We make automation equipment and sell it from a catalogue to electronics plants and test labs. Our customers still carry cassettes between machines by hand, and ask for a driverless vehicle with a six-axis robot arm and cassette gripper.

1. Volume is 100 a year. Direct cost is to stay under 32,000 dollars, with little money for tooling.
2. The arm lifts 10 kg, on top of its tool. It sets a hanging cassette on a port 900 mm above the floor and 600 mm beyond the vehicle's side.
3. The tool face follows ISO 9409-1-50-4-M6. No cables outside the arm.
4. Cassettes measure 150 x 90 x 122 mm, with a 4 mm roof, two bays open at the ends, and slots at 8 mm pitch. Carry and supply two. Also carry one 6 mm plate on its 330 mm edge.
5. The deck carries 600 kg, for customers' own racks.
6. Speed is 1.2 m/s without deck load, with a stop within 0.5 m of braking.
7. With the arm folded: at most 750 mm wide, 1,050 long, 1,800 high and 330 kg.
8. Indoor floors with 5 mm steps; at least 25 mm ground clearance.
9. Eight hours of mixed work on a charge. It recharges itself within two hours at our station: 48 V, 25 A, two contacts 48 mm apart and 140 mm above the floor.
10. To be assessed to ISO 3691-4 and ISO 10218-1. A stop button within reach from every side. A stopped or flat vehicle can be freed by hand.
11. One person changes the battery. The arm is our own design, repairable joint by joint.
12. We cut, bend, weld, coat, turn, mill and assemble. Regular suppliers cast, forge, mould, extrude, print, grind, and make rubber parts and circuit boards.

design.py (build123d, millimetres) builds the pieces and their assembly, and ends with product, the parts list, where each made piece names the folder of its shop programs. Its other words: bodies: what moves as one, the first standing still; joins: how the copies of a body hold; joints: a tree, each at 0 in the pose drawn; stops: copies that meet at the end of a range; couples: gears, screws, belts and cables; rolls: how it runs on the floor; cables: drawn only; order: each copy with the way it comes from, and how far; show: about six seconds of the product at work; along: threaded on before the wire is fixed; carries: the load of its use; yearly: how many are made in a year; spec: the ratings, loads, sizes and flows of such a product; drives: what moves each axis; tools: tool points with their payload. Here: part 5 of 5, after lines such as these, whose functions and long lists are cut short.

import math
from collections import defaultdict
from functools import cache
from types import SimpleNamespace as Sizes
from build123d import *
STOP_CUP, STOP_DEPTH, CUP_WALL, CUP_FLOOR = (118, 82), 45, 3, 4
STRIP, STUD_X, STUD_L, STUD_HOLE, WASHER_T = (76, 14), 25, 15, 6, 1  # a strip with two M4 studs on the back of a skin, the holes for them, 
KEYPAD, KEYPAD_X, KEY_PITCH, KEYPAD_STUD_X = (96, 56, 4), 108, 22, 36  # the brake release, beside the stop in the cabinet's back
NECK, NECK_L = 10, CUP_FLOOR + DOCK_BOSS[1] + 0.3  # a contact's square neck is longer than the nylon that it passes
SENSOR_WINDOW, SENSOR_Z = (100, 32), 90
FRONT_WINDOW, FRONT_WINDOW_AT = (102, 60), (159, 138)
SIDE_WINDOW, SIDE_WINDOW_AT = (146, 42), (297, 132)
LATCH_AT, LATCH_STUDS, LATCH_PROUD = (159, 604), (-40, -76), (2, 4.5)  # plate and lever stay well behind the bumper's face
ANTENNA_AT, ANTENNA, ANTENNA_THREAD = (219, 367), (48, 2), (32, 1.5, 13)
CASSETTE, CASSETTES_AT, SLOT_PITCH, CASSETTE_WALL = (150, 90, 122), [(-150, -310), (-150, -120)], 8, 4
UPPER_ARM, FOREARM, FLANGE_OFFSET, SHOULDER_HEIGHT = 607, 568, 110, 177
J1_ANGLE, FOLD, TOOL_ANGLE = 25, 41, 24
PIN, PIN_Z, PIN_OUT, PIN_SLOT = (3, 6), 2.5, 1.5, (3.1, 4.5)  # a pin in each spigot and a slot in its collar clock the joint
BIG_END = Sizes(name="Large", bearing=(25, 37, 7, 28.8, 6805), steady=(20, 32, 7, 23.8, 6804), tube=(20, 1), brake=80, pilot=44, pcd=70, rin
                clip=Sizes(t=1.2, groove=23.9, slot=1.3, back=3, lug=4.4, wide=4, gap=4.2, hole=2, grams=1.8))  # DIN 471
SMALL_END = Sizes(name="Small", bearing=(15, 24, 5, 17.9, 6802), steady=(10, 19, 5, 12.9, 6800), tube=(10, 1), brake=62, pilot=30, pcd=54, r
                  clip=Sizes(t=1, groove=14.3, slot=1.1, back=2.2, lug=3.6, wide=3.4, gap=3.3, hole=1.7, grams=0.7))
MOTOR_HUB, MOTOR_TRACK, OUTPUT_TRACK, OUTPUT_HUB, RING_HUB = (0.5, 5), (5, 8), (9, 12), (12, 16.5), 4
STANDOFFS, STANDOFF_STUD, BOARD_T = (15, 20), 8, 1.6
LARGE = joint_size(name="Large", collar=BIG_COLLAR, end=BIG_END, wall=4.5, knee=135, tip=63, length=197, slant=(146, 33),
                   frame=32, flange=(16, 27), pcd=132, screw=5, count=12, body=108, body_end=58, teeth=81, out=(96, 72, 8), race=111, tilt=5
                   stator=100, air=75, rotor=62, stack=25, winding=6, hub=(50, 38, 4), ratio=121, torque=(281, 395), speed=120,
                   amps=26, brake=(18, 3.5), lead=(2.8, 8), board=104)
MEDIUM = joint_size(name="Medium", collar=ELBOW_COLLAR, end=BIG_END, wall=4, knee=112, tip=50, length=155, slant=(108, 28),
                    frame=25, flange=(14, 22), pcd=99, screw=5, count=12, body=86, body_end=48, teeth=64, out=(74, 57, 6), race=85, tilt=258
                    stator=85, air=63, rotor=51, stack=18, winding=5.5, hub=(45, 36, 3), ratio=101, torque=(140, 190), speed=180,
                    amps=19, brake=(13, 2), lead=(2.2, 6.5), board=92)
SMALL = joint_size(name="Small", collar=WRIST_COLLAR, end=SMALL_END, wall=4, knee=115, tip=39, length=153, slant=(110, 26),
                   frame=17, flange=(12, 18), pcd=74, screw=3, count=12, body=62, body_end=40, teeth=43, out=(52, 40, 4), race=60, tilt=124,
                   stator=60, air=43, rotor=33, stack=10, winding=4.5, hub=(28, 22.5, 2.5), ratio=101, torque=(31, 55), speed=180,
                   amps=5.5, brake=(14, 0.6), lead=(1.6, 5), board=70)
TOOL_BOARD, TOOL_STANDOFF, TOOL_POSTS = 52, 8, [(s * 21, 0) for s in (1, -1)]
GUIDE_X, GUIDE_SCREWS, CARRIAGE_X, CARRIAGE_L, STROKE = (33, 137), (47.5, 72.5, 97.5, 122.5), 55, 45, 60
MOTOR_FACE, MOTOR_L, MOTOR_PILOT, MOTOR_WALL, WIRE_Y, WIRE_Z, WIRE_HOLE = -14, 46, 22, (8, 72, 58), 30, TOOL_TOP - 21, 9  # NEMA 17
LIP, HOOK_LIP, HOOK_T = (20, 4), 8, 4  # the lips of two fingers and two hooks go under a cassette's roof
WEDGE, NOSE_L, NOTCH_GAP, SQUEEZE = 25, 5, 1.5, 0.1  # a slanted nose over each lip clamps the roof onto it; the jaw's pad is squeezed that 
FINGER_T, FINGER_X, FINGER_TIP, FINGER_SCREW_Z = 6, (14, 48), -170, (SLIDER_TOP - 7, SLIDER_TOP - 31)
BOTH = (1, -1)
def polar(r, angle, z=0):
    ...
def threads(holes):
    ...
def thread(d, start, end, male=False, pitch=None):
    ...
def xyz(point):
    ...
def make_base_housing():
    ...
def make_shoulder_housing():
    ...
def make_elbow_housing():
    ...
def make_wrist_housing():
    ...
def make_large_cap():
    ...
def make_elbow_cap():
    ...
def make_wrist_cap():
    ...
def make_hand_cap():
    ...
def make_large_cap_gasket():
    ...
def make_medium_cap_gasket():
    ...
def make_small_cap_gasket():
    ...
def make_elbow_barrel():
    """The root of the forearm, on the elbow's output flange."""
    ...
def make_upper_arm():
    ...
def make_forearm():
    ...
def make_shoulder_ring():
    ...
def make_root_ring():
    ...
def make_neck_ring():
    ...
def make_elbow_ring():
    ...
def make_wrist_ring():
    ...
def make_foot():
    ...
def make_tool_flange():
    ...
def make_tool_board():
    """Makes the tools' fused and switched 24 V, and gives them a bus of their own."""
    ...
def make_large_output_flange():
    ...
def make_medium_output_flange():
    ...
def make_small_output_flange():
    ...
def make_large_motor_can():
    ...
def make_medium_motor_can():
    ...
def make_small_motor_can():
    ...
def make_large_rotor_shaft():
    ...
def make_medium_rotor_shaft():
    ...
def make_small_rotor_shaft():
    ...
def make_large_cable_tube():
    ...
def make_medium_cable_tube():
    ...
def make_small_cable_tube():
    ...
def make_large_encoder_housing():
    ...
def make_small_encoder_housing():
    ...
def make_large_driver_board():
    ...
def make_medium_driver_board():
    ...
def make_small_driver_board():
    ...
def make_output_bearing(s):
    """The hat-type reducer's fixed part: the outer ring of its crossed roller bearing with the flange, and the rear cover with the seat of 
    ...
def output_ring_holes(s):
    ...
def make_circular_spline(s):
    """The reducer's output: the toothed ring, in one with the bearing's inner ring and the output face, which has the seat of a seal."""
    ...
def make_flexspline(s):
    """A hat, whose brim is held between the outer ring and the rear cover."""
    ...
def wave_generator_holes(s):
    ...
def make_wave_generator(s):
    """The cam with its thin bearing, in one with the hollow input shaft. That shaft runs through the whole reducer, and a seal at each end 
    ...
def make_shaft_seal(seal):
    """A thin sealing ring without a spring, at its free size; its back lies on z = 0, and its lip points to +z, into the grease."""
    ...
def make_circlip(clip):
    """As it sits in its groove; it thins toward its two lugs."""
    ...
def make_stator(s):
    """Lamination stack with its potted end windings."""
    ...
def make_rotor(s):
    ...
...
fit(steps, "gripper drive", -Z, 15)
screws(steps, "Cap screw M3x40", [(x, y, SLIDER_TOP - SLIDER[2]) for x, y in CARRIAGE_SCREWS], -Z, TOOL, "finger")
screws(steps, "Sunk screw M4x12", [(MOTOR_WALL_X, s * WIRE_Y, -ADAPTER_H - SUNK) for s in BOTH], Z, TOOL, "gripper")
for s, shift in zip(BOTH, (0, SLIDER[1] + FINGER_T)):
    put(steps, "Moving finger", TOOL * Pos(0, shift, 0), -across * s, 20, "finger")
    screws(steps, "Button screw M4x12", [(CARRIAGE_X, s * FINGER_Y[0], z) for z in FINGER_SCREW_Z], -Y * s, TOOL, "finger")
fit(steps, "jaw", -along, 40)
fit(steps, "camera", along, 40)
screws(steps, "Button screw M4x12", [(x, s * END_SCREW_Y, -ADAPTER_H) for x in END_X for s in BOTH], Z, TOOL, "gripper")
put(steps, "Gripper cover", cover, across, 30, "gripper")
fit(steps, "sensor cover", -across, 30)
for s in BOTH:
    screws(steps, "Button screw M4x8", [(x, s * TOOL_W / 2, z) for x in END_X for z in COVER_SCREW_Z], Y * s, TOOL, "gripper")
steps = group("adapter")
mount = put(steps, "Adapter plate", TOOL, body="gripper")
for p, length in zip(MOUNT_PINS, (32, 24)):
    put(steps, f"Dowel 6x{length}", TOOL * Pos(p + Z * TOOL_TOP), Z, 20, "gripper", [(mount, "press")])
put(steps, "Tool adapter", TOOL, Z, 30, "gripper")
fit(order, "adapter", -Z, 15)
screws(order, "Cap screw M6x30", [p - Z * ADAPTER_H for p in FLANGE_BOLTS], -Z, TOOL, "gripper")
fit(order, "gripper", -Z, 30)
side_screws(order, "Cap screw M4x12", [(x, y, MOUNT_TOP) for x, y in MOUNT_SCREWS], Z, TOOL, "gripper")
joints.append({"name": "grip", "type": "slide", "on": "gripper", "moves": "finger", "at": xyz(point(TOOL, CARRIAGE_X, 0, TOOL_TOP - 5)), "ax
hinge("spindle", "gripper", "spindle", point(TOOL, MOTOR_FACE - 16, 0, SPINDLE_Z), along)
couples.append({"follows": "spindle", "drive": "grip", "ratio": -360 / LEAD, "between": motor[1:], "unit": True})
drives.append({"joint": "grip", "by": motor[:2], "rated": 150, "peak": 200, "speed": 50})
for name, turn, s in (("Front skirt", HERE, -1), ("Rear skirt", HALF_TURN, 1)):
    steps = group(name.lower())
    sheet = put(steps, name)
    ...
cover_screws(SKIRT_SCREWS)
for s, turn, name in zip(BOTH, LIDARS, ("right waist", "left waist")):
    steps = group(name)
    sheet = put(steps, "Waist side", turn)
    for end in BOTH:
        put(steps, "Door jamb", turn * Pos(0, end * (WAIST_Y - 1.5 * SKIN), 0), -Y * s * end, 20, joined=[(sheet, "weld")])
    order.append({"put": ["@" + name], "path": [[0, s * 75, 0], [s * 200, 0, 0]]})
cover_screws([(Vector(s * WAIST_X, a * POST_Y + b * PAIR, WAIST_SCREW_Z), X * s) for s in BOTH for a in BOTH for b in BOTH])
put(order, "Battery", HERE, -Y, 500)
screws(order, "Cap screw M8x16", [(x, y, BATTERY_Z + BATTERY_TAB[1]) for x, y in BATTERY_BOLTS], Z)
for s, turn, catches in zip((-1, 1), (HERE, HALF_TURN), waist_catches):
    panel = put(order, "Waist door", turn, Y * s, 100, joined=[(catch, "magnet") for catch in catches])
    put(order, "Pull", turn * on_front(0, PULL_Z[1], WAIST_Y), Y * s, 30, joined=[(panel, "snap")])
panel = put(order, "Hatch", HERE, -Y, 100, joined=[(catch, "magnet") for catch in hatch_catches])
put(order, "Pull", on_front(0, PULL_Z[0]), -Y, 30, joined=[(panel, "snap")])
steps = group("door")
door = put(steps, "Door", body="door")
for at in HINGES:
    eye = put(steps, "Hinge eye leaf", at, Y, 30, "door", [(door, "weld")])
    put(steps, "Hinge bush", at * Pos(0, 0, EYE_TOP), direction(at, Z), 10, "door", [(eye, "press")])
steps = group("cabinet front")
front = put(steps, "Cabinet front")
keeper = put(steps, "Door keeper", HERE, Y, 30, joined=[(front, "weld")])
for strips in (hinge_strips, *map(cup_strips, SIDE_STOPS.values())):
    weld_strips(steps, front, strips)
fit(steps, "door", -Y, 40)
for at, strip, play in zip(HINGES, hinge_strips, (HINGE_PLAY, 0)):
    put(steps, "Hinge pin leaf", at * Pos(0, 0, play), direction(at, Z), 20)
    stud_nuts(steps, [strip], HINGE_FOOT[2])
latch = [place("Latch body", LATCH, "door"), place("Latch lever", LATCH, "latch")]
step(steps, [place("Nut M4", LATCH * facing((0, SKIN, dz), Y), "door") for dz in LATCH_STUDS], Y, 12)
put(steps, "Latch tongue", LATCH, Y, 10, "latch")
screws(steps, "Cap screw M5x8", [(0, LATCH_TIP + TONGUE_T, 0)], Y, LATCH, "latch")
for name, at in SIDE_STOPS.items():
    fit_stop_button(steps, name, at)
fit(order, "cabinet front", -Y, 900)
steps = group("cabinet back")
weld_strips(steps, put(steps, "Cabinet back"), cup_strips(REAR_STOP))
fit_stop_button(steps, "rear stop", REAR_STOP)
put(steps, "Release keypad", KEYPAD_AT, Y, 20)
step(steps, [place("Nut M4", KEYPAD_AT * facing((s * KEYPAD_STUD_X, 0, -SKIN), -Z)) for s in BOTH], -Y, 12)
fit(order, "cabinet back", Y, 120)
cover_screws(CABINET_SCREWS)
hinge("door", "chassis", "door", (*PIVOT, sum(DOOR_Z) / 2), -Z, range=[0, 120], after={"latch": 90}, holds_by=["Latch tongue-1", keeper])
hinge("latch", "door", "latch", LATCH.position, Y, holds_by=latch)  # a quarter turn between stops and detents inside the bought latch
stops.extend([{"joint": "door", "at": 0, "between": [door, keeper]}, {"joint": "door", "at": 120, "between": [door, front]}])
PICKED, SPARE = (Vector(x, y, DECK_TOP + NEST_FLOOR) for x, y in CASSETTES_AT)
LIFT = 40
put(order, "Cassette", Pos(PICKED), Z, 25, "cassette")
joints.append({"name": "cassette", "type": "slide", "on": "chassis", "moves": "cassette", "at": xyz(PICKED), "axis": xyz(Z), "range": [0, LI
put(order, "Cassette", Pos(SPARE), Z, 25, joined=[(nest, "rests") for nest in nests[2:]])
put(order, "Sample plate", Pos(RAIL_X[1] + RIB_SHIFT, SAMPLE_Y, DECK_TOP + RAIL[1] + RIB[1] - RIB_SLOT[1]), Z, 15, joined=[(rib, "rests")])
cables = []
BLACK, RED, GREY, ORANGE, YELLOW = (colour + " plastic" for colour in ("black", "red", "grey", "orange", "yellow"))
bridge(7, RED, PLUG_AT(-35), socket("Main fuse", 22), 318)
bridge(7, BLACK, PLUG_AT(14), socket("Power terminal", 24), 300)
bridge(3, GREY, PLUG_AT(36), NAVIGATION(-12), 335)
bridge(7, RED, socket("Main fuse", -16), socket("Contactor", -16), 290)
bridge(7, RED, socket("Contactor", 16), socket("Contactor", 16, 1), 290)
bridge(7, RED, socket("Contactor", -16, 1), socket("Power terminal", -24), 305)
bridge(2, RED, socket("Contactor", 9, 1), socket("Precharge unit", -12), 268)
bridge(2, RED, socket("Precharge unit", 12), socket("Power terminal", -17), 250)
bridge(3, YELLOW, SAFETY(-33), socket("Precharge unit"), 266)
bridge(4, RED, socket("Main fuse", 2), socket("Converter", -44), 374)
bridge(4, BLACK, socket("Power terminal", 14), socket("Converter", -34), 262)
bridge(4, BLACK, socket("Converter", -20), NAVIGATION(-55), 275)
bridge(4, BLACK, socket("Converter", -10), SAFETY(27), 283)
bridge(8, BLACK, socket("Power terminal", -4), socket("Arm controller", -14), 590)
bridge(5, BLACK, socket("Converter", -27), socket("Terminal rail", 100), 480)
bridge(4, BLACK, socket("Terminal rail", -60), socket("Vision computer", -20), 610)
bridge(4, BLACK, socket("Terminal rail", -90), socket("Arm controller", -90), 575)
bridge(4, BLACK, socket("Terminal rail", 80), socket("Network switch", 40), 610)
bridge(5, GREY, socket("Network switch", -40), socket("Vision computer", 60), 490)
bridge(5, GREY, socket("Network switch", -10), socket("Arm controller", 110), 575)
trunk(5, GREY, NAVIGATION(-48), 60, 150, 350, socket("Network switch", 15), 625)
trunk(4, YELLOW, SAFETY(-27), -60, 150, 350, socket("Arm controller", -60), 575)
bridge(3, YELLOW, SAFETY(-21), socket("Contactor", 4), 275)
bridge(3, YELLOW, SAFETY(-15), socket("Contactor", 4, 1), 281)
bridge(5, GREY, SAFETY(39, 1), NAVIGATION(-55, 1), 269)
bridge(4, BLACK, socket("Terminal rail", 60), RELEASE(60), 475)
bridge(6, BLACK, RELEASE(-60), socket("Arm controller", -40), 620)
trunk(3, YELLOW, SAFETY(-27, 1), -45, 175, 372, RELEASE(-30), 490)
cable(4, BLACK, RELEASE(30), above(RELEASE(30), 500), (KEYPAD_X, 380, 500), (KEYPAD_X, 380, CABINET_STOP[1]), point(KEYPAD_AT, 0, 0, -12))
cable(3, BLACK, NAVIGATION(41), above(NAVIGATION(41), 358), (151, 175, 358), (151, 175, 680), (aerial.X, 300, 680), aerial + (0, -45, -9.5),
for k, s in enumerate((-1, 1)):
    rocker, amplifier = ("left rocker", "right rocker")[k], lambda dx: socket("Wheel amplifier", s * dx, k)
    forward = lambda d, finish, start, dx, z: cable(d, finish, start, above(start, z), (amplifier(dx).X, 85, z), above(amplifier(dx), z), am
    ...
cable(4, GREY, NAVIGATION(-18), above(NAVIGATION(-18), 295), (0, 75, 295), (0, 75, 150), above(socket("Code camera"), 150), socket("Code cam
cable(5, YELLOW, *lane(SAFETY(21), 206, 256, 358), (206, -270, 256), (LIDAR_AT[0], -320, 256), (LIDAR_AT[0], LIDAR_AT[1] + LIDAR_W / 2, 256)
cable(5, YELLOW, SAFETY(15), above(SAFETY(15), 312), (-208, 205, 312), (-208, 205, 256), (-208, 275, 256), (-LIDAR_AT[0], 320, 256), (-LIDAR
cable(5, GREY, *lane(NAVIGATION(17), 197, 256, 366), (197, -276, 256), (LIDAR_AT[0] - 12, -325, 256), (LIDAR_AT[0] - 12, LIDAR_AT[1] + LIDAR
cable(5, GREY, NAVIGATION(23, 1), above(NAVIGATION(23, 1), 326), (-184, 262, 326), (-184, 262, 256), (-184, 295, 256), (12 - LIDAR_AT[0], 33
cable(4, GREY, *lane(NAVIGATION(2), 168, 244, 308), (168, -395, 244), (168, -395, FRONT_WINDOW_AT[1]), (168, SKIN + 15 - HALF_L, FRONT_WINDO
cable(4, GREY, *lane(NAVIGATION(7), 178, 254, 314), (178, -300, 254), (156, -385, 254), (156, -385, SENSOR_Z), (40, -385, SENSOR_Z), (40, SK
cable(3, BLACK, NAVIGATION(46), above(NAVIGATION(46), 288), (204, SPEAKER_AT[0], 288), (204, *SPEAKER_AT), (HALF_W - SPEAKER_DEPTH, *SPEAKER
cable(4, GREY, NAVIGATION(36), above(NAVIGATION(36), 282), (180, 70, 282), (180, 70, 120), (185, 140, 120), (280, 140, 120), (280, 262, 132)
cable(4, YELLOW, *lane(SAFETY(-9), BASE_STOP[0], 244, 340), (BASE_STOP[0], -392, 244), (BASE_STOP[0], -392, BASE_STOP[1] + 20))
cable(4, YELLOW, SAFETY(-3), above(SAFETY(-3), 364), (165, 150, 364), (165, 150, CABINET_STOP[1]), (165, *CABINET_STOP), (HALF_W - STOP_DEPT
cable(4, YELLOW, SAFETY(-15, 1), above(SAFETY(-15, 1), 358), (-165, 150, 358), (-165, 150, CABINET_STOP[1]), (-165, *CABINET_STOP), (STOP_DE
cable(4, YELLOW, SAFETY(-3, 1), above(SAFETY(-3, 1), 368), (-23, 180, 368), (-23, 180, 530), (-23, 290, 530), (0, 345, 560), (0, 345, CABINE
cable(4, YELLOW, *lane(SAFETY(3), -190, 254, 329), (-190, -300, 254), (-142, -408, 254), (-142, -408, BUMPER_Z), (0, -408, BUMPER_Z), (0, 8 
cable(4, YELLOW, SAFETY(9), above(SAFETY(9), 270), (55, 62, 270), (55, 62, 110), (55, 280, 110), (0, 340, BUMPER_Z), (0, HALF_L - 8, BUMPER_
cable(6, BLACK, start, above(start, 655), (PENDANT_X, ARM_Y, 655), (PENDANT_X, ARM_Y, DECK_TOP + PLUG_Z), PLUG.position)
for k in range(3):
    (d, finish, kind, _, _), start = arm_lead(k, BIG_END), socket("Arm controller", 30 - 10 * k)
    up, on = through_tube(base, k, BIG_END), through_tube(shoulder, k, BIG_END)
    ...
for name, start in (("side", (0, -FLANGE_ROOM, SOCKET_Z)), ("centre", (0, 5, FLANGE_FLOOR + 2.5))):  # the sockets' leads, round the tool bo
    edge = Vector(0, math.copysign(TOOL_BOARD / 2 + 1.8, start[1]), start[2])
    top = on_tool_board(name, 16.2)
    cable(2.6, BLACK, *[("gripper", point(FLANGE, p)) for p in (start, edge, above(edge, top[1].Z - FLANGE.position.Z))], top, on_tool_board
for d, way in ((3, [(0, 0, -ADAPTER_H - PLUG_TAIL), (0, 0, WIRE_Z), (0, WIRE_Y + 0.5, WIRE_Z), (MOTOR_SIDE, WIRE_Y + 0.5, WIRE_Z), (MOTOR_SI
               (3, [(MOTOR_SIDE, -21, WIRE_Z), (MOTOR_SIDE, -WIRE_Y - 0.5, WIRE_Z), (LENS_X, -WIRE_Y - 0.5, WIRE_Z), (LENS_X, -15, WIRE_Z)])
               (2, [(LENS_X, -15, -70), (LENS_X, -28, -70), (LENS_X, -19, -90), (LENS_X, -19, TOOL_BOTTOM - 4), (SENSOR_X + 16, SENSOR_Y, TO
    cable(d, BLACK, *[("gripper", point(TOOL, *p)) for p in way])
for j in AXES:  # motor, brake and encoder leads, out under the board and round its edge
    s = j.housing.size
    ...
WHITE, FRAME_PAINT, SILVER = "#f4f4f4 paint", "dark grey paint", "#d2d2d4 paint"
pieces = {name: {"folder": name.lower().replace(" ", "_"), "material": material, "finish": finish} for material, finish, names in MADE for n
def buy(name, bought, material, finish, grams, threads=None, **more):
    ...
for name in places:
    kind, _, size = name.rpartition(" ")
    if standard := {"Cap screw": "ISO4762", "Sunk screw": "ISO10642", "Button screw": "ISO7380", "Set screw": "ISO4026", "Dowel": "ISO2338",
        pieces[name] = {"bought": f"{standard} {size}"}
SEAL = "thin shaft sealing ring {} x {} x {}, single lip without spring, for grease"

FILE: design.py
# A reducer passes 75 %: 3.6 N m x 121 gives 327 N m, 1.9 x 101 gives 144, and 0.5 x 101 gives 38. Each brake holds more than its joint's continuous torque, and slips under its reducer's repeated peak.
# At full reach and load the base's ring is tilted by 310 N m at rest and by 400 N m at the shoulder's peak; the elbow's by 190 N m at the base's peak.
for s, motor, peak, grams in ((LARGE, "3.6 N m, 2450 rpm, 900 W, 0.17 N m/A", 459, (1280, 870, 75, 720, 720, 270, 430, 55)),
                              (MEDIUM, "1.9 N m, 3050 rpm, 600 W, 0.135 N m/A", 204, (650, 320, 45, 430, 440, 160, 300, 45)),
                              (SMALL, "0.5 N m, 3050 rpm, 160 W, 0.135 N m/A", 70, (300, 180, 25, 150, 138, 54, 190, 22))):
    reducer = (f"strain wave reducer, high-torque hat unit {s.frame} with hollow through shaft and aluminium rear cover, flange {2 * s.mouth - 2:.0f}, {s.ratio} to 1 with the flexspline held, "
               f"{s.torque[0]} N m average load, {peak} N m repeated peak, crossed roller ring {s.race} for {s.tilt} N m of tilt")
    brake = f"slim spring-applied hollow-shaft brake {s.end.brake} x {s.brake[0]}, {s.brake[1]} N m, floating disc with two-flat bore, 48 V 10 W"
    motor = f"frameless torque motor {s.stator} x {s.stack}, bore {s.rotor}, 48 V, {motor}"
    buy(f"{s.name} circular spline", reducer, "alloy steel", "bright steel", grams[0], threads(output_ring_holes(s)))
    buy(f"{s.name} output bearing", reducer, "bearing steel", "grey steel", grams[1])
    buy(f"{s.name} flexspline", reducer, "alloy steel", "bright steel", grams[2])
    buy(f"{s.name} wave generator", reducer, "bearing steel", "bright steel", grams[3], threads(wave_generator_holes(s)))
    buy(f"{s.name} stator", motor, "laminated silicon steel and copper", "copper", grams[4])
    buy(f"{s.name} rotor", motor, "steel ring with neodymium magnets", "nickel", grams[5])
    buy(f"{s.name} lip seal", f"thin-section reducer lip seal {s.out[0] + 10} x {2 * s.mouth:.0f} x 5", "rubber NBR", "black rubber", round(s.mouth / 3))
    buy(f"{s.name} cover seal", SEAL.format(*s.seal), "rubber NBR", "black rubber", s.hub[0] / 10)
    buy(f"{s.name} brake", brake, "steel", "blackened steel", grams[6], threads(brake_holes(s)))
    buy(f"{s.name} brake disc", brake, "steel", "steel", grams[7])
    buy(f"{s.name} lead bush", f"cable bush for a {s.lead[1]:g} mm hole", "rubber NBR", "black rubber", 0.2)
for end in (BIG_END, SMALL_END):
    for name, bearing in (("bearing", end.bearing), ("tube bearing", end.steady)):
        pieces[f"{end.name} {name} outer"] = pieces[f"{end.name} {name} inner"] = {"bought": f"BEARING {bearing[4]}"}
    for name, shaft, hub in (("motor", end.bearing[0], MOTOR_HUB), ("output", end.tube[0], OUTPUT_HUB)):
        buy(f"{end.name} {name} encoder ring", f"magnetic pole ring {end.ring} mm on a set-screw hub, bore {shaft}", "ferrite on aluminium", "dark grey plastic", round(end.ring / 2.5), threads(ring_holes(shaft, hub)))
    buy(f"{end.name} encoder reader", f"two-track reader, absolute magnetic encoder, 19 bit, with battery-free turn counter, {end.ring} mm, 3.3 V", "PBT", BLACK, 6)
    buy(f"{end.name} nose seal", SEAL.format(*end.seal), "rubber NBR", "black rubber", end.seal[0] / 10)
    buy(f"{end.name} circlip", f"shaft circlip DIN 471 {end.bearing[0]} x {end.clip.t}, groove {end.clip.groove} x {end.clip.slot}", "spring steel", "blackened steel", end.clip.grams)
    buy(f"{end.name} tube bush", f"push-on end bush for {end.tube[0]} mm tube", "PA6", BLACK, end.tube[0] / 50)
for name, length, stud in (("Short standoff", STANDOFFS[0], STANDOFF_STUD), ("Long standoff", STANDOFFS[1], STANDOFF_STUD), ("Tool standoff", TOOL_STANDOFF, 6)):
    buy(name, f"hexagon standoff M3 x {length}, male and female", "brass", "brass", length / 5, [thread(3, (0, 0, 0), (0, 0, -stud), True), thread(3, (0, 0, length), (0, 0, max(2, length - 7)))])
for name, bought, finish, grams in (
        ("Main fuse", "fused isolator 58 V, 80 A, with a 10 A branch fuse", BLACK, 150), ("Contactor", "DC contactor 100 A, coil 24 V 4 W", BLACK, 420),
        ("Precharge unit", "precharge relay with 22 ohm 25 W resistor, coil 24 V 1 W", BLACK, 70),
        ("Power terminal", "two-pole distribution block 125 A with three slow 30 A fuses", GREY, 220), ("Converter", "DC-DC converter 48 V to 24 V, 240 W, with push-button on/off control and shutdown signal, 1 mA when off", "aluminium", 550),
        ("Safety controller", "safety controller 24 V, two channels, with two encoder inputs for safe speed, scanner field outputs, monitored reset, delayed outputs and Ethernet", YELLOW, 500),
        ("Navigation computer", "fanless navigation computer with inertial sensor, four Ethernet ports, CAN, and radio with antenna socket, 24 V 30 W", "dark grey paint", 1400),
        ("Wheel amplifier", "servo amplifier 48 V, 20 A, 60 A peak, with safe stop 1 and safe torque off inputs, brake output with release terminal, and 24 V logic input", "dark grey paint", 650),
        ("Release unit", "buffer supply for brake release with its own 50 Wh battery, charged from 24 V 10 W; switched outputs 48 V 1 A and 24 V 3 A, CAN", "dark grey paint", 1100), ("Code camera", "floor code camera with ring light, 24 V 4 W", BLACK, 180),
        ("Arm controller", "six-axis robot controller 48 V DC, limited to 30 A and to 50 A for 2 s, with brake resistor and brake release input", "light grey paint", 13000), ("Vision computer", "fanless vision computer 24 V 60 W", "dark grey paint", 2800),
        ("Network switch", "five-port Ethernet switch 24 V 4 W", "dark grey paint", 400), ("Terminal rail", "35 mm rail with fused terminals, 24 V", GREY, 600)):
    buy(name, bought, "steel and plastics", finish, grams)
DRIVE = "servo gear motor 48 V 750 W with planetary gearbox 20 to 1, spring brake and safety encoder with two outputs"
CASTOR, STOP = "swivel castor, top plate 100 x 84, 75 x 38 polyurethane, 250 kg, fork ends trimmed to 10 mm below the axle", "emergency stop button 22 mm, 40 mm head, twist release"
SPINDLE, GUIDE = "lead screw stepper motor 17 x 46, Tr8 x 2, with closed-loop driver, RS-485, 24 V 30 W", "miniature profile rail 12, tapped from below, with long carriage"
LEVER_LATCH = "flush lever cabinet latch 38 x 112 with detent"
buy("Wheel drive", DRIVE, "steel and aluminium", "black paint", 6400, threads(DRIVE_HOLES))
buy("Wheel drive shaft", DRIVE, "alloy steel", "steel", 600, threads(DRIVE_SHAFT_HOLES))
buy("Key", "parallel key DIN 6885 A 8 x 7 x 25", "steel", "steel", 10)
buy("Rocker bush", "flanged composite bush 25 x 28 x 21.5, flange 35", "mild steel strip with sintered bronze and PTFE lining", "tin-plated steel", 24)
buy("Shim ring", "shim ring 25 x 35 x 1, steel, DIN 988", "steel strip, cold rolled", "steel", 3.7)
buy("Tyre", "polyurethane tyre band 180 x 50, bore 150, 400 kg", "polyurethane", "black rubber", 460)
buy("Castor plate", CASTOR, "steel", "zinc steel", 420)
buy("Castor fork", CASTOR, "steel", "zinc steel", 430)
buy("Castor wheel", CASTOR, "polyurethane on iron", "black rubber", 520)
buy("Battery", "lithium iron phosphate battery pack 48 V 40 Ah with protection board and thermistor", "steel case", "#2a3a55 paint", 24000)
buy("Battery socket", "floating drawer connector 58 V, 100 A, with charge and signal contacts", "PA6-GF30", BLACK, 380)
buy("Lidar", "safety laser scanner, 270 degrees, with switchable fields, two safety outputs and scan data by Ethernet, 24 V 4 W", "aluminium and PC", BLACK, 300, threads(LIDAR_HOLES))
buy("Magnetic catch", "door magnet catch 60 N", "ferrite magnet in PA6", BLACK, 22)
buy("Push button", "panel push button 12 mm, 24 V", "stainless steel", "blackened steel", 12, [thread(12, (0, 0, 0), (0, 0, -14), True, 0.75)])
buy("Button nut", "panel nut M12 x 0.75", "brass", "nickel", 2, [thread(12, (0, 0, 0), (0, 0, 3), False, 0.75)])
buy("Cable entry", "slit cable entry plug for a 60 mm hole, with strain relief", "rubber EPDM", "black rubber", 60)
buy("Edge trim", "edge protection channel for 6 mm plate, cut to length", "rubber EPDM", "black rubber", 35)
buy("Fan guard", "finger guard for a 60 mm fan", "steel", "blackened steel", 16)
buy("Fan", "fan 60 x 25, 24 V 2 W", "PBT", BLACK, 65)
buy("Antenna", "flush panel antenna 2.4 and 5 GHz, disc 48, M32 x 1.5, with coaxial lead", "ASA and brass", BLACK, 45, [thread(ANTENNA_THREAD[0], (0, 0, 0), (0, 0, -ANTENNA_THREAD[2]), True, ANTENNA_THREAD[1])])
buy("Antenna nut", "lock nut M32 x 1.5", "brass", "nickel", 11, [thread(ANTENNA_THREAD[0], (0, 0, 0), (0, 0, 4), False, ANTENNA_THREAD[1])])
buy("Release keypad", "sealed keypad with eight hold-to-run keys, 96 x 56, on two M4 studs, 24 V", "stainless steel and silicone", "dark grey plastic", 90,
    [thread(4, (s * KEYPAD_STUD_X, 0, 0), (s * KEYPAD_STUD_X, 0, -KEYPAD_STUD_L), True) for s in BOTH])
pieces["Skin stud"] = {"bought": f"STUD M4x{STUD_L}"}
buy("Wide washer", "large washer ISO 7093, 4.3 x 12 x 1", "steel", "zinc steel", 0.8)
buy("Service connector", "heavy-duty panel socket with latch and lid, 24 V", "zinc", "#77787a paint", 160)
buy("Tool socket", "M8 four-pin panel socket with leads, 30 V 4 A", "brass", BLACK, 6, [thread(10, (0, 0, 0), (0, 0, -9), True, 0.75), thread(8, (0, 0, 3), (0, 0, -2), False, 1)])
buy("Tool contact", "four-pole ring contact plate for spring pins, gold plated, M10 x 0.75, with leads, 30 V 3 A", "brass and PEEK", BLACK, 6, [thread(10, (0, 0, 0), (0, 0, -9), True, 0.75)])
buy("Tool plug", "four-pole spring-pin connector, 2 mm stroke, 1 N a pin, M10 x 0.75, with lead, 30 V 3 A", "brass and PEEK", BLACK, 12, [thread(10, (0, 0, 0), (0, 0, -PLUG_TAIL), True, 0.75)])
buy("Guide rail", GUIDE, "bearing steel", "steel", 62, threads(GUIDE_HOLES))
buy("Guide carriage", GUIDE, "bearing steel", "steel", 54, threads(CARRIAGE_HOLES))
buy("Gripper motor", SPINDLE, "steel and aluminium", "black paint", 340, threads(GRIPPER_MOTOR_HOLES))
buy("Gripper spindle", SPINDLE, "stainless steel", "steel", 61)
buy("Spindle nut", SPINDLE, "brass", "brass", 18, threads(NUT_HOLES))
buy("Gripper lead bush", f"cable bush for a {WIRE_HOLE} mm hole", "rubber NBR", "black rubber", 0.2)
buy("Wrist camera", "smart camera with lens, RS-485 and a sensor input, 24 V 3 W", "aluminium", "black paint", 110, threads(CAMERA_HOLES))
buy("Presence sensor", "flat photoelectric sensor 24 V", "PBT", "dark grey plastic", 10, threads(SENSOR_HOLES))
buy("Corner lamp", "LED corner light bar 24 V 1 W", "PC", "#2df02d plastic", 40)
buy("Bumper", "rubber safety switch edge 22 x 9, formed to a U", "rubber EPDM", "#232323 plastic", 260)
buy("Stop operator", STOP, "PA6", "#e0b514 plastic", 30, [thread(22, (0, 0, 0), (0, 0, -14), True, 1.5)])
buy("Stop head", STOP, "PA6", "#f02020 plastic", 15)
buy("Stop contacts", "contact block 2 NC, 24 V, with 22 mm fixing nut", "PA6", BLACK, 35, [thread(22, (0, 0, -CUP_FLOOR), (0, 0, -CUP_FLOOR - 13), False, 1.5)])
buy("Charging contact", "charging contact stud M6 with square neck, 60 A", "copper", "dark grey plastic", 29, [thread(6, (0, 0, -NECK_L), (0, 0, -NECK_L - CONTACT_THREAD), True)])
buy("Contact washer", "large washer ISO 7093, 6.4 x 18 x 1.6, brass", "brass", "brass", 3)
for name, material, finish, grams in (("Charging lug", "copper, tinned", "tin", 1.87), ("Lug sleeve", "pvc", YELLOW, 0.19)):
    buy(name, "crimp ring terminal M6, yellow, 4-6 mm2", material, finish, grams)
buy("Spring washer", "conical spring washer DIN 6796, 6.4 x 14 x 1.5, drawn flat by its nut", "spring steel", "zinc steel", 1.4)
buy("Obstacle sensor", "time-of-flight depth sensor 24 V 3 W", "ABS", BLACK, 90)
buy("Front display", "segment display module 24 V 2 W", "ABS", BLACK, 80)
buy("Side display", "status display module 24 V 2 W", "ABS", BLACK, 80)
buy("Speaker", "speaker 76 mm, 8 ohm 5 W", "steel", "blackened steel", 130)
buy("Cover screw", "low flat-head cover screw M4 x 6, head 24", "steel", "#8c8c8c paint", 7, [thread(4, (0, 0, 0), (0, 0, -6), True)])
buy("Pull", "snap-in recessed pull 93 x 41, for panels 1.5 to 1.75 with their coat", "PA6", "#2b2b2b plastic", 14)
buy("Hinge pin leaf", "slotted screw-on pin leaf for a concealed pivot hinge, pin 5", "steel", "zinc steel", 42)
buy("Hinge eye leaf", "weld-on eye for a concealed pivot hinge, bore 7", "steel", "steel", 19)
buy("Hinge bush", "flanged plain bush 5 x 7 x 5, flange 11, plastic", "filled pa6 with solid lubricant", "dark grey plastic", 0.22)
buy("Latch body", LEVER_LATCH, "zinc", "chrome", 100, [thread(4, (0, 0, dz), (0, LATCH_STUD_L, dz), True) for dz in LATCH_STUDS])
buy("Latch lever", LEVER_LATCH, "zinc", WHITE, 55, threads(LEVER_HOLES))
buy("Latch tongue", "latch tongue 54 mm, square 8", "steel", "zinc steel", 28)

def pose(*angles):
    return {j.name: round(angle, 3) for j, angle in zip(AXES, angles)}


def over_cassette(back, up):
    """The joints' angles with the gripper hanging across the cassette, that far back from its hold and that far over it."""
    hold = PICKED + Vector(0, CASSETTE[1] / 2 + JAW_FACE + back, CASSETTE[2] - CASSETTE_WALL - LIP_TOP + up)
    out, side = polar(1, J1_ANGLE - 90), polar(1, J1_ANGLE)
    drawn, wanted = TOOL.position - ARM_AT, hold - ARM_AT
    radius = math.sqrt(wanted.X ** 2 + wanted.Y ** 2 - drawn.dot(side) ** 2)
    swing = math.degrees(math.atan2(wanted.dot(side), wanted.dot(out)) - math.atan2(drawn.dot(side), radius))
    wrist = J4.position - J2.position
    r, z = wrist.dot(out) + radius - drawn.dot(out), wrist.Z + wanted.Z - drawn.Z
    span = math.hypot(r, z)
    corner = lambda a, b, opposite: math.degrees(math.acos((a * a + b * b - opposite * opposite) / (2 * a * b)))
    lean, unfold = corner(UPPER_ARM, span, FOREARM) - math.degrees(math.atan2(r, z)), corner(UPPER_ARM, FOREARM, span) - FOLD
    return pose(swing, lean, unfold, lean + unfold, 0, -90 - J1_ANGLE - TOOL_ANGLE - swing)


CLEAR_OF_HOOKS = HOOK_LIP + 3  # how far back the gripper comes down
GRIP = JAW_FACE + CASSETTE[1] - FINGER_X[0] + NOTCH_GAP
FOLDED, RAISED, AT_STATION = pose(0, 0, 0, 0, 0, 0), pose(0, 10, 6, 16, 0, 0), pose(70, -30, 45, -10, -30, -60)
LIFTING = [({**over_cassette(0, LIFT * k / 3), "cassette": round(LIFT * k / 3, 2)}, 0.15) for k in (1, 2, 3, 2, 1, 0)]


def copies(name, piece):
    return [at * piece for at in places[name]]


if __name__ == "__main__":
    assembly = Compound(children=[
        *copies("Chassis plate", make_chassis_plate()),  # Chassis plate
        *copies("Spine", make_spine()),  # Spine
        *copies("Bulkhead", make_bulkhead()),  # Bulkhead
        *copies("Dock plate", make_dock_plate()),  # Dock plate
        *copies("Castor arch", make_castor_arch()),  # Castor arch
        *copies("Battery slide", make_battery_slide()),  # Battery slide
        *copies("Riser", make_riser()),  # Riser
        *copies("Cap screw M10x25", make_cap_screw(10, 25)),  # Cap screw M10x25
        *copies("Cross shaft", make_cross_shaft()),  # Cross shaft
        *copies("Rocker", make_rocker()),  # Rocker
        *copies("Castor shelf", make_castor_shelf()),  # Castor shelf
        *copies("Rocker boss", make_rocker_boss()),  # Rocker boss
        *copies("Shim ring", make_shim()),  # Shim ring
        *copies("Rocker bush", make_rocker_bush()),  # Rocker bush
        *copies("Wheel drive", make_wheel_drive()),  # Wheel drive
        *copies("Wheel drive shaft", make_wheel_drive_shaft()),  # Wheel drive shaft
        *copies("Button screw M6x30", make_button_screw(6, 30)),  # Button screw M6x30
        *copies("Key", make_key()),  # Key
        *copies("Wheel hub", make_wheel_hub()),  # Wheel hub
        *copies("Tyre", make_tyre()),  # Tyre
        *copies("Shaft cap", make_shaft_cap()),  # Shaft cap
        *copies("Sunk screw M8x20", make_sunk_screw(8, 20)),  # Sunk screw M8x20
        *copies("Castor plate", make_castor_plate()),  # Castor plate
        *copies("Castor fork", make_castor_fork()),  # Castor fork
        *copies("Castor wheel", make_castor_wheel()),  # Castor wheel
        *copies("Cap screw M8x12", make_cap_screw(8, 12)),  # Cap screw M8x12
        *copies("Rocker buffer", make_rocker_buffer()),  # Rocker buffer
        *copies("Belly pan", make_belly_pan()),  # Belly pan
        *copies("Wheel amplifier", make_unit("Wheel amplifier")),  # Wheel amplifier
        *copies("Cap screw M4x6", make_cap_screw(4, 6)),  # Cap screw M4x6
        *copies("Code camera", make_unit("Code camera")),  # Code camera
        *copies("Button screw M6x12", make_button_screw(6, 12)),  # Button screw M6x12
        *copies("Main fuse", make_unit("Main fuse")),  # Main fuse

        *copies("Cap screw M5x8", make_cap_screw(5, 8)),  # Cap screw M5x8
        *copies("Contactor", make_unit("Contactor")),  # Contactor
        *copies("Precharge unit", make_unit("Precharge unit")),  # Precharge unit
        *copies("Power terminal", make_unit("Power terminal")),  # Power terminal
        *copies("Converter", make_unit("Converter")),  # Converter
        *copies("Safety controller", make_unit("Safety controller")),  # Safety controller
        *copies("Navigation computer", make_unit("Navigation computer")),  # Navigation computer
        *copies("Battery socket", make_battery_socket()),  # Battery socket
        *copies("Magnetic catch", make_catch()),  # Magnetic catch
        *copies("Battery guide", make_battery_guide()),  # Battery guide
        *copies("Lidar block", make_lidar_block()),  # Lidar block
        *copies("Lidar", make_lidar()),  # Lidar
        *copies("Cap screw M5x65", make_cap_screw(5, 65)),  # Cap screw M5x65
        *copies("Base top", make_base_top()),  # Base top
        *copies("Weld stud", make_weld_stud()),  # Weld stud
        *copies("Lidar guard", make_lidar_guard()),  # Lidar guard
        *copies("Hatch ledge", make_hatch_ledge()),  # Hatch ledge
        *copies("Push button", make_push_button()),  # Push button
        *copies("Button nut", make_nut(12, 15, 3)),  # Button nut
        *copies("Cap screw M6x16", make_cap_screw(6, 16)),  # Cap screw M6x16
        *copies("Cabinet floor", make_cabinet_floor()),  # Cabinet floor
        *copies("Post", make_post()),  # Post
        *copies("Rear post", make_rear_post()),  # Rear post
        *copies("Cross member", make_cross_member()),  # Cross member
        *copies("Deck bearer", make_deck_bearer()),  # Deck bearer
        *copies("Arm pad", make_arm_pad()),  # Arm pad
        *copies("Cap screw M8x16", make_cap_screw(8, 16)),  # Cap screw M8x16
        *copies("Cable entry", make_cable_entry()),  # Cable entry
        *copies("Edge trim", make_edge_trim()),  # Edge trim
        *copies("Arm controller", make_unit("Arm controller")),  # Arm controller
        *copies("Vision computer", make_unit("Vision computer")),  # Vision computer
        *copies("Network switch", make_unit("Network switch")),  # Network switch
        *copies("Terminal rail", make_unit("Terminal rail")),  # Terminal rail
        *copies("Release unit", make_unit("Release unit")),  # Release unit
        *copies("Fan", make_fan()),  # Fan
        *copies("Fan guard", make_fan_guard()),  # Fan guard
        *copies("Cap screw M4x30", make_cap_screw(4, 30)),  # Cap screw M4x30
        *copies("Deck", make_deck()),  # Deck
        *copies("Nest block", make_nest_block()),  # Nest block
        *copies("Button screw M6x16", make_button_screw(6, 16)),  # Button screw M6x16
        *copies("Fixture rail", make_fixture_rail()),  # Fixture rail
        *copies("Fixture rib", make_fixture_rib()),  # Fixture rib
        *copies("Cap screw M6x40", make_cap_screw(6, 40)),  # Cap screw M6x40
        *copies("Antenna", make_antenna()),  # Antenna
        *copies("Antenna nut", make_nut(ANTENNA_THREAD[0], 36, 4)),  # Antenna nut
        *copies("Sunk screw M5x12", make_sunk_screw(5, 12)),  # Sunk screw M5x12
        *copies("Dowel 8x26", make_dowel(8, 26)),  # Dowel 8x26
        *copies("Foot", make_foot()),  # Foot
        *copies("Cap screw M8x35", make_cap_screw(8, 35)),  # Cap screw M8x35
        *copies("Large circular spline", make_circular_spline(LARGE)),  # Large circular spline
        *copies("Large output bearing", make_output_bearing(LARGE)),  # Large output bearing
        *copies("Large flexspline", make_flexspline(LARGE)),  # Large flexspline
        *copies("Large wave generator", make_wave_generator(LARGE)),  # Large wave generator
        *copies("Large nose seal", make_shaft_seal(BIG_END.seal)),  # Large nose seal
        *copies("Large cover seal", make_shaft_seal(LARGE.seal)),  # Large cover seal
        *copies("Large circlip", make_circlip(BIG_END.clip)),  # Large circlip
        *copies("Large rotor shaft", make_large_rotor_shaft()),  # Large rotor shaft
        *copies("Cap screw M4x12", make_cap_screw(4, 12)),  # Cap screw M4x12
        *copies("Large rotor", make_rotor(LARGE)),  # Large rotor
        *copies("Large motor can", make_large_motor_can()),  # Large motor can
        *copies("Large bearing outer", make_bearing_outer(BIG_END.bearing)),  # Large bearing outer
        *copies("Large bearing inner", make_bearing_inner(BIG_END.bearing)),  # Large bearing inner
        *copies("Large lead bush", make_bush(LARGE.lead[1], BIG_END.bearing[2] + 2)),  # Large lead bush
        *copies("Large stator", make_stator(LARGE)),  # Large stator
        *copies("Large brake", make_brake_body(LARGE)),  # Large brake
        *copies("Large brake disc", make_brake_disc(LARGE)),  # Large brake disc
        *copies("Cap screw M3x20", make_cap_screw(3, 20)),  # Cap screw M3x20
        *copies("Set screw M3x4", make_set_screw(3, 4)),  # Set screw M3x4
        *copies("Large motor encoder ring", make_encoder_ring(BIG_END, BIG_END.bearing[0], MOTOR_HUB, MOTOR_TRACK)),  # Large motor encoder ring
        *copies("Base housing", make_base_housing()),  # Base housing
        *copies("Cap screw M5x25", make_cap_screw(5, 25)),  # Cap screw M5x25
        *copies("Large lip seal", make_lip_seal(LARGE)),  # Large lip seal
        *copies("Large output flange", make_large_output_flange()),  # Large output flange
        *copies("Dowel 3x6", make_dowel(*PIN)),  # Dowel 3x6
        *copies("Cap screw M8x20", make_cap_screw(8, 20)),  # Cap screw M8x20
        *copies("Large cable tube", make_large_cable_tube()),  # Large cable tube
        *copies("Large output encoder ring", make_encoder_ring(BIG_END, BIG_END.tube[0], OUTPUT_HUB, OUTPUT_TRACK)),  # Large output encoder ring
        *copies("Large encoder housing", make_large_encoder_housing()),  # Large encoder housing
        *copies("Large tube bearing outer", make_bearing_outer(BIG_END.steady)),  # Large tube bearing outer
        *copies("Large tube bearing inner", make_bearing_inner(BIG_END.steady)),  # Large tube bearing inner
        *copies("Large tube bush", make_tube_bush(BIG_END)),  # Large tube bush
        *copies("Large encoder reader", make_encoder_reader(BIG_END)),  # Large encoder reader
        *copies("Short standoff", make_standoff(STANDOFFS[0], STANDOFF_STUD)),  # Short standoff
        *copies("Large driver board", make_large_driver_board()),  # Large driver board
        *copies("Large cap gasket", make_large_cap_gasket()),  # Large cap gasket
        *copies("Long standoff", make_standoff(STANDOFFS[1], STANDOFF_STUD)),  # Long standoff
        *copies("Shoulder housing", make_shoulder_housing()),  # Shoulder housing
        *copies("Medium circular spline", make_circular_spline(MEDIUM)),  # Medium circular spline
        *copies("Medium output bearing", make_output_bearing(MEDIUM)),  # Medium output bearing
        *copies("Medium flexspline", make_flexspline(MEDIUM)),  # Medium flexspline
        *copies("Medium wave generator", make_wave_generator(MEDIUM)),  # Medium wave generator
        *copies("Medium cover seal", make_shaft_seal(MEDIUM.seal)),  # Medium cover seal
        *copies("Medium rotor shaft", make_medium_rotor_shaft()),  # Medium rotor shaft
        *copies("Cap screw M3x12", make_cap_screw(3, 12)),  # Cap screw M3x12
        *copies("Medium rotor", make_rotor(MEDIUM)),  # Medium rotor
        *copies("Medium motor can", make_medium_motor_can()),  # Medium motor can
        *copies("Medium stator", make_stator(MEDIUM)),  # Medium stator
        *copies("Medium lead bush", make_bush(MEDIUM.lead[1], BIG_END.bearing[2] + 2)),  # Medium lead bush
        *copies("Medium brake", make_brake_body(MEDIUM)),  # Medium brake
        *copies("Medium brake disc", make_brake_disc(MEDIUM)),  # Medium brake disc
        *copies("Elbow housing", make_elbow_housing()),  # Elbow housing
        *copies("Cap screw M5x20", make_cap_screw(5, 20)),  # Cap screw M5x20
        *copies("Medium lip seal", make_lip_seal(MEDIUM)),  # Medium lip seal
        *copies("Medium output flange", make_medium_output_flange()),  # Medium output flange
        *copies("Medium cable tube", make_medium_cable_tube()),  # Medium cable tube
        *copies("Medium driver board", make_medium_driver_board()),  # Medium driver board
        *copies("Medium cap gasket", make_medium_cap_gasket()),  # Medium cap gasket
        *copies("Small circular spline", make_circular_spline(SMALL)),  # Small circular spline
        *copies("Small output bearing", make_output_bearing(SMALL)),  # Small output bearing
        *copies("Small flexspline", make_flexspline(SMALL)),  # Small flexspline
        *copies("Small wave generator", make_wave_generator(SMALL)),  # Small wave generator
        *copies("Small nose seal", make_shaft_seal(SMALL_END.seal)),  # Small nose seal
        *copies("Small cover seal", make_shaft_seal(SMALL.seal)),  # Small cover seal
        *copies("Small circlip", make_circlip(SMALL_END.clip)),  # Small circlip
        *copies("Small rotor shaft", make_small_rotor_shaft()),  # Small rotor shaft
        *copies("Cap screw M2.5x12", make_cap_screw(2.5, 12)),  # Cap screw M2.5x12
        *copies("Small rotor", make_rotor(SMALL)),  # Small rotor
        *copies("Small motor can", make_small_motor_can()),  # Small motor can
        *copies("Small bearing outer", make_bearing_outer(SMALL_END.bearing)),  # Small bearing outer
        *copies("Small bearing inner", make_bearing_inner(SMALL_END.bearing)),  # Small bearing inner
        *copies("Small lead bush", make_bush(SMALL.lead[1], SMALL_END.bearing[2] + 2)),  # Small lead bush
        *copies("Small stator", make_stator(SMALL)),  # Small stator
        *copies("Small brake", make_brake_body(SMALL)),  # Small brake
        *copies("Small brake disc", make_brake_disc(SMALL)),  # Small brake disc
        *copies("Cap screw M3x16", make_cap_screw(3, 16)),  # Cap screw M3x16
        *copies("Small motor encoder ring", make_encoder_ring(SMALL_END, SMALL_END.bearing[0], MOTOR_HUB, MOTOR_TRACK)),  # Small motor encoder ring
        *copies("Wrist housing", make_wrist_housing()),  # Wrist housing
        *copies("Small lip seal", make_lip_seal(SMALL)),  # Small lip seal
        *copies("Small output flange", make_small_output_flange()),  # Small output flange
        *copies("Small cable tube", make_small_cable_tube()),  # Small cable tube
        *copies("Small output encoder ring", make_encoder_ring(SMALL_END, SMALL_END.tube[0], OUTPUT_HUB, OUTPUT_TRACK)),  # Small output encoder ring
        *copies("Small encoder housing", make_small_encoder_housing()),  # Small encoder housing
        *copies("Small tube bearing outer", make_bearing_outer(SMALL_END.steady)),  # Small tube bearing outer
        *copies("Small tube bearing inner", make_bearing_inner(SMALL_END.steady)),  # Small tube bearing inner
        *copies("Small tube bush", make_tube_bush(SMALL_END)),  # Small tube bush
        *copies("Small encoder reader", make_encoder_reader(SMALL_END)),  # Small encoder reader
        *copies("Small driver board", make_small_driver_board()),  # Small driver board
        *copies("Small cap gasket", make_small_cap_gasket()),  # Small cap gasket
        *copies("Forearm", make_forearm()),  # Forearm
        *copies("Elbow barrel", make_elbow_barrel()),  # Elbow barrel
        *copies("Sunk screw M3x10", make_sunk_screw(3, 10)),  # Sunk screw M3x10
        *copies("Wrist ring", make_wrist_ring()),  # Wrist ring
        *copies("Tool flange", make_tool_flange()),  # Tool flange
        *copies("Tool socket", make_tool_socket()),  # Tool socket
        *copies("Tool contact", make_tool_contact()),  # Tool contact
        *copies("Tool standoff", make_standoff(TOOL_STANDOFF, 6)),  # Tool standoff
        *copies("Tool board", make_tool_board()),  # Tool board
        *copies("Cap screw M3x6", make_cap_screw(3, 6)),  # Cap screw M3x6
        *copies("Upper arm", make_upper_arm()),  # Upper arm
        *copies("Sunk screw M4x12", make_sunk_screw(4, 12)),  # Sunk screw M4x12
        *copies("Root ring", make_root_ring()),  # Root ring
        *copies("Neck ring", make_neck_ring()),  # Neck ring
        *copies("Elbow ring", make_elbow_ring()),  # Elbow ring
        *copies("Shoulder ring", make_shoulder_ring()),  # Shoulder ring
        *copies("Large cap", make_large_cap()),  # Large cap
        *copies("Cap screw M3x8", make_cap_screw(3, 8)),  # Cap screw M3x8
        *copies("Elbow cap", make_elbow_cap()),  # Elbow cap
        *copies("Wrist cap", make_wrist_cap()),  # Wrist cap
        *copies("Hand cap", make_hand_cap()),  # Hand cap
        *copies("Service connector", make_service_connector()),  # Service connector
        *copies("Cap screw M4x14", make_cap_screw(4, 14)),  # Cap screw M4x14
        *copies("Gripper plate", make_gripper_plate()),  # Gripper plate
        *copies("Guide rail", make_guide_rail()),  # Guide rail
        *copies("Guide carriage", make_guide_carriage()),  # Guide carriage
        *copies("Sunk screw M4x10", make_sunk_screw(4, 10)),  # Sunk screw M4x10
        *copies("Tool plug", make_tool_plug()),  # Tool plug
        *copies("Adapter plate", make_adapter_plate()),  # Adapter plate
        *copies("Dowel 6x24", make_dowel(6, 24)),  # Dowel 6x24
        *copies("Tool adapter", make_tool_adapter()),  # Tool adapter
        *copies("Dowel 6x32", make_dowel(6, 32)),  # Dowel 6x32
        *copies("Dowel 5x18", make_dowel(5, 18)),  # Dowel 5x18
        *copies("Cap screw M6x30", make_cap_screw(6, 30)),  # Cap screw M6x30
        *copies("Gripper motor", make_gripper_motor()),  # Gripper motor
        *copies("Gripper motor wall", make_gripper_motor_wall()),  # Gripper motor wall
        *copies("Gripper lead bush", make_bush(WIRE_HOLE, MOTOR_WALL[0])),  # Gripper lead bush
        *copies("Gripper spindle", make_gripper_spindle()),  # Gripper spindle
        *copies("Spindle nut", make_spindle_nut()),  # Spindle nut
        *copies("Gripper slider", make_gripper_slider()),  # Gripper slider
        *copies("Dowel 4x12", make_dowel(4, 12)),  # Dowel 4x12
        *copies("Gripper motor end", make_gripper_motor_end()),  # Gripper motor end
        *copies("Sunk screw M3x12", make_sunk_screw(3, 12)),  # Sunk screw M3x12
        *copies("Fixed jaw", make_fixed_jaw()),  # Fixed jaw
        *copies("Sunk screw M4x16", make_sunk_screw(4, 16)),  # Sunk screw M4x16
        *copies("Jaw pad", make_jaw_pad()),  # Jaw pad
        *copies("Jaw hook", make_jaw_hook()),  # Jaw hook
        *copies("Button screw M3x10", make_button_screw(3, 10)),  # Button screw M3x10
        *copies("Guide blade", make_guide_blade()),  # Guide blade
        *copies("Button screw M3x8", make_button_screw(3, 8)),  # Button screw M3x8
        *copies("Cap screw M3x40", make_cap_screw(3, 40)),  # Cap screw M3x40
        *copies("Moving finger", make_moving_finger()),  # Moving finger
        *copies("Button screw M4x12", make_button_screw(4, 12)),  # Button screw M4x12
        *copies("Gripper camera end", make_gripper_camera_end()),  # Gripper camera end
        *copies("Wrist camera", make_wrist_camera()),  # Wrist camera
        *copies("Gripper cover", make_gripper_cover()),  # Gripper cover
        *copies("Presence sensor", make_presence_sensor()),  # Presence sensor
        *copies("Button screw M3x6", make_button_screw(3, 6)),  # Button screw M3x6
        *copies("Button screw M4x8", make_button_screw(4, 8)),  # Button screw M4x8
        *copies("Front skirt", make_front_skirt()),  # Front skirt
        *copies("Corner lamp", make_lamp()),  # Corner lamp
        *copies("Bumper", make_bumper()),  # Bumper
        *copies("Stop cup", make_stop_cup()),  # Stop cup
        *copies("Stud strip", make_stud_strip()),  # Stud strip
        *copies("Skin stud", make_skin_stud()),  # Skin stud
        *copies("Wide washer", make_washer(4.3, 12, WASHER_T)),  # Wide washer
        *copies("Lock nut M4", make_lock_nut()),  # Lock nut M4
        *copies("Stop operator", make_stop_operator()),  # Stop operator
        *copies("Stop head", make_stop_head()),  # Stop head
        *copies("Stop contacts", make_stop_contacts()),  # Stop contacts
        *copies("Charging cup", make_charging_cup()),  # Charging cup
        *copies("Charging contact", make_charging_contact()),  # Charging contact
        *copies("Contact washer", make_washer(6.4, 18, LUG_STACK.seat)),  # Contact washer
        *copies("Charging lug", make_charging_lug()),  # Charging lug
        *copies("Lug sleeve", make_lug_sleeve()),  # Lug sleeve
        *copies("Spring washer", make_washer(6.4, 14, LUG_STACK.spring)),  # Spring washer
        *copies("Nut M6", make_nut(6, 10, 5.2)),  # Nut M6
        *copies("Obstacle sensor", make_module(SENSOR_WINDOW, 20)),  # Obstacle sensor
        *copies("Sensor window", make_sensor_window()),  # Sensor window
        *copies("Front display", make_module(FRONT_WINDOW, 15)),  # Front display
        *copies("Front window", make_front_window()),  # Front window
        *copies("Side display", make_module(SIDE_WINDOW, 12)),  # Side display
        *copies("Side window", make_side_window()),  # Side window
        *copies("Speaker", make_speaker()),  # Speaker
        *copies("Rear skirt", make_rear_skirt()),  # Rear skirt
        *copies("Cover screw", make_cover_screw()),  # Cover screw
        *copies("Waist side", make_waist_side()),  # Waist side
        *copies("Door jamb", make_door_jamb()),  # Door jamb
        *copies("Battery", make_battery()),  # Battery
        *copies("Waist door", make_waist_door()),  # Waist door
        *copies("Pull", make_pull()),  # Pull
        *copies("Hatch", make_hatch()),  # Hatch
        *copies("Cabinet front", make_cabinet_front()),  # Cabinet front
        *copies("Door keeper", make_door_keeper()),  # Door keeper
        *copies("Door", make_door()),  # Door
        *copies("Hinge pin leaf", make_hinge_pin_leaf()),  # Hinge pin leaf
        *copies("Hinge eye leaf", make_hinge_eye_leaf()),  # Hinge eye leaf
        *copies("Hinge bush", make_hinge_bush()),  # Hinge bush
        *copies("Latch body", make_latch_body()),  # Latch body
        *copies("Latch lever", make_latch_lever()),  # Latch lever
        *copies("Nut M4", make_nut(4, 7, 3.2)),  # Nut M4
        *copies("Latch tongue", make_latch_tongue()),  # Latch tongue
        *copies("Cabinet back", make_cabinet_back()),  # Cabinet back
        *copies("Release keypad", make_release_keypad()),  # Release keypad
        *copies("Cassette", make_cassette()),  # Cassette
        *copies("Sample plate", make_sample_plate()),  # Sample plate
    ])

product = {
    "name": "Mobile manipulator with six-axis arm and cassette gripper",
    "yearly": 100,
    "pieces": pieces,
    "bodies": dict(bodies),
    "joins": joins,
    "joints": joints,
    "stops": stops,
    "couples": couples,
    "drives": drives,
    "tools": [{"on": "Tool flange-1", "at": xyz(TOOL.position), "payload_kg": 10}],
    "rolls": {"along": [0, -1, 0], "wheels": [[f"{side} wheel", f"Tyre-{k + 1}"] for k, side in enumerate(("right", "left"))]
              + [[name, copy] for name, copies in bodies.items() for copy in copies if copy.startswith("Castor wheel")]},
    "cables": cables,
    "order": groups + order,
    "show": [{"move": move, "seconds": seconds} for move, seconds in (
        ({"roll": 400}, 0.9), ({**RAISED, "grip": STROKE}, 0.3), (over_cassette(CLEAR_OF_HOOKS, 50), 0.7), (over_cassette(CLEAR_OF_HOOKS, 0), 0.3), (over_cassette(0, 0), 0.15),
        ({"grip": GRIP}, 0.3), *LIFTING, ({"grip": STROKE}, 0.3), (over_cassette(CLEAR_OF_HOOKS, 0), 0.15), (over_cassette(CLEAR_OF_HOOKS, 50), 0.3),
        (AT_STATION, 1.2), (RAISED, 1), ({**FOLDED, "grip": 0}, 0.3))],
    "carries": [{"on": ["Deck-1"], "newtons": 5900}],  # the chassis' rating of 600 kg
    "spec": {"grams": 286000, "size": [650, 950, 1620], "volts": 48, "run_hours": 8, "mates": [["Tool flange-1", "PCD 50"], ["Foot-1", "PCD 170"]]},
}
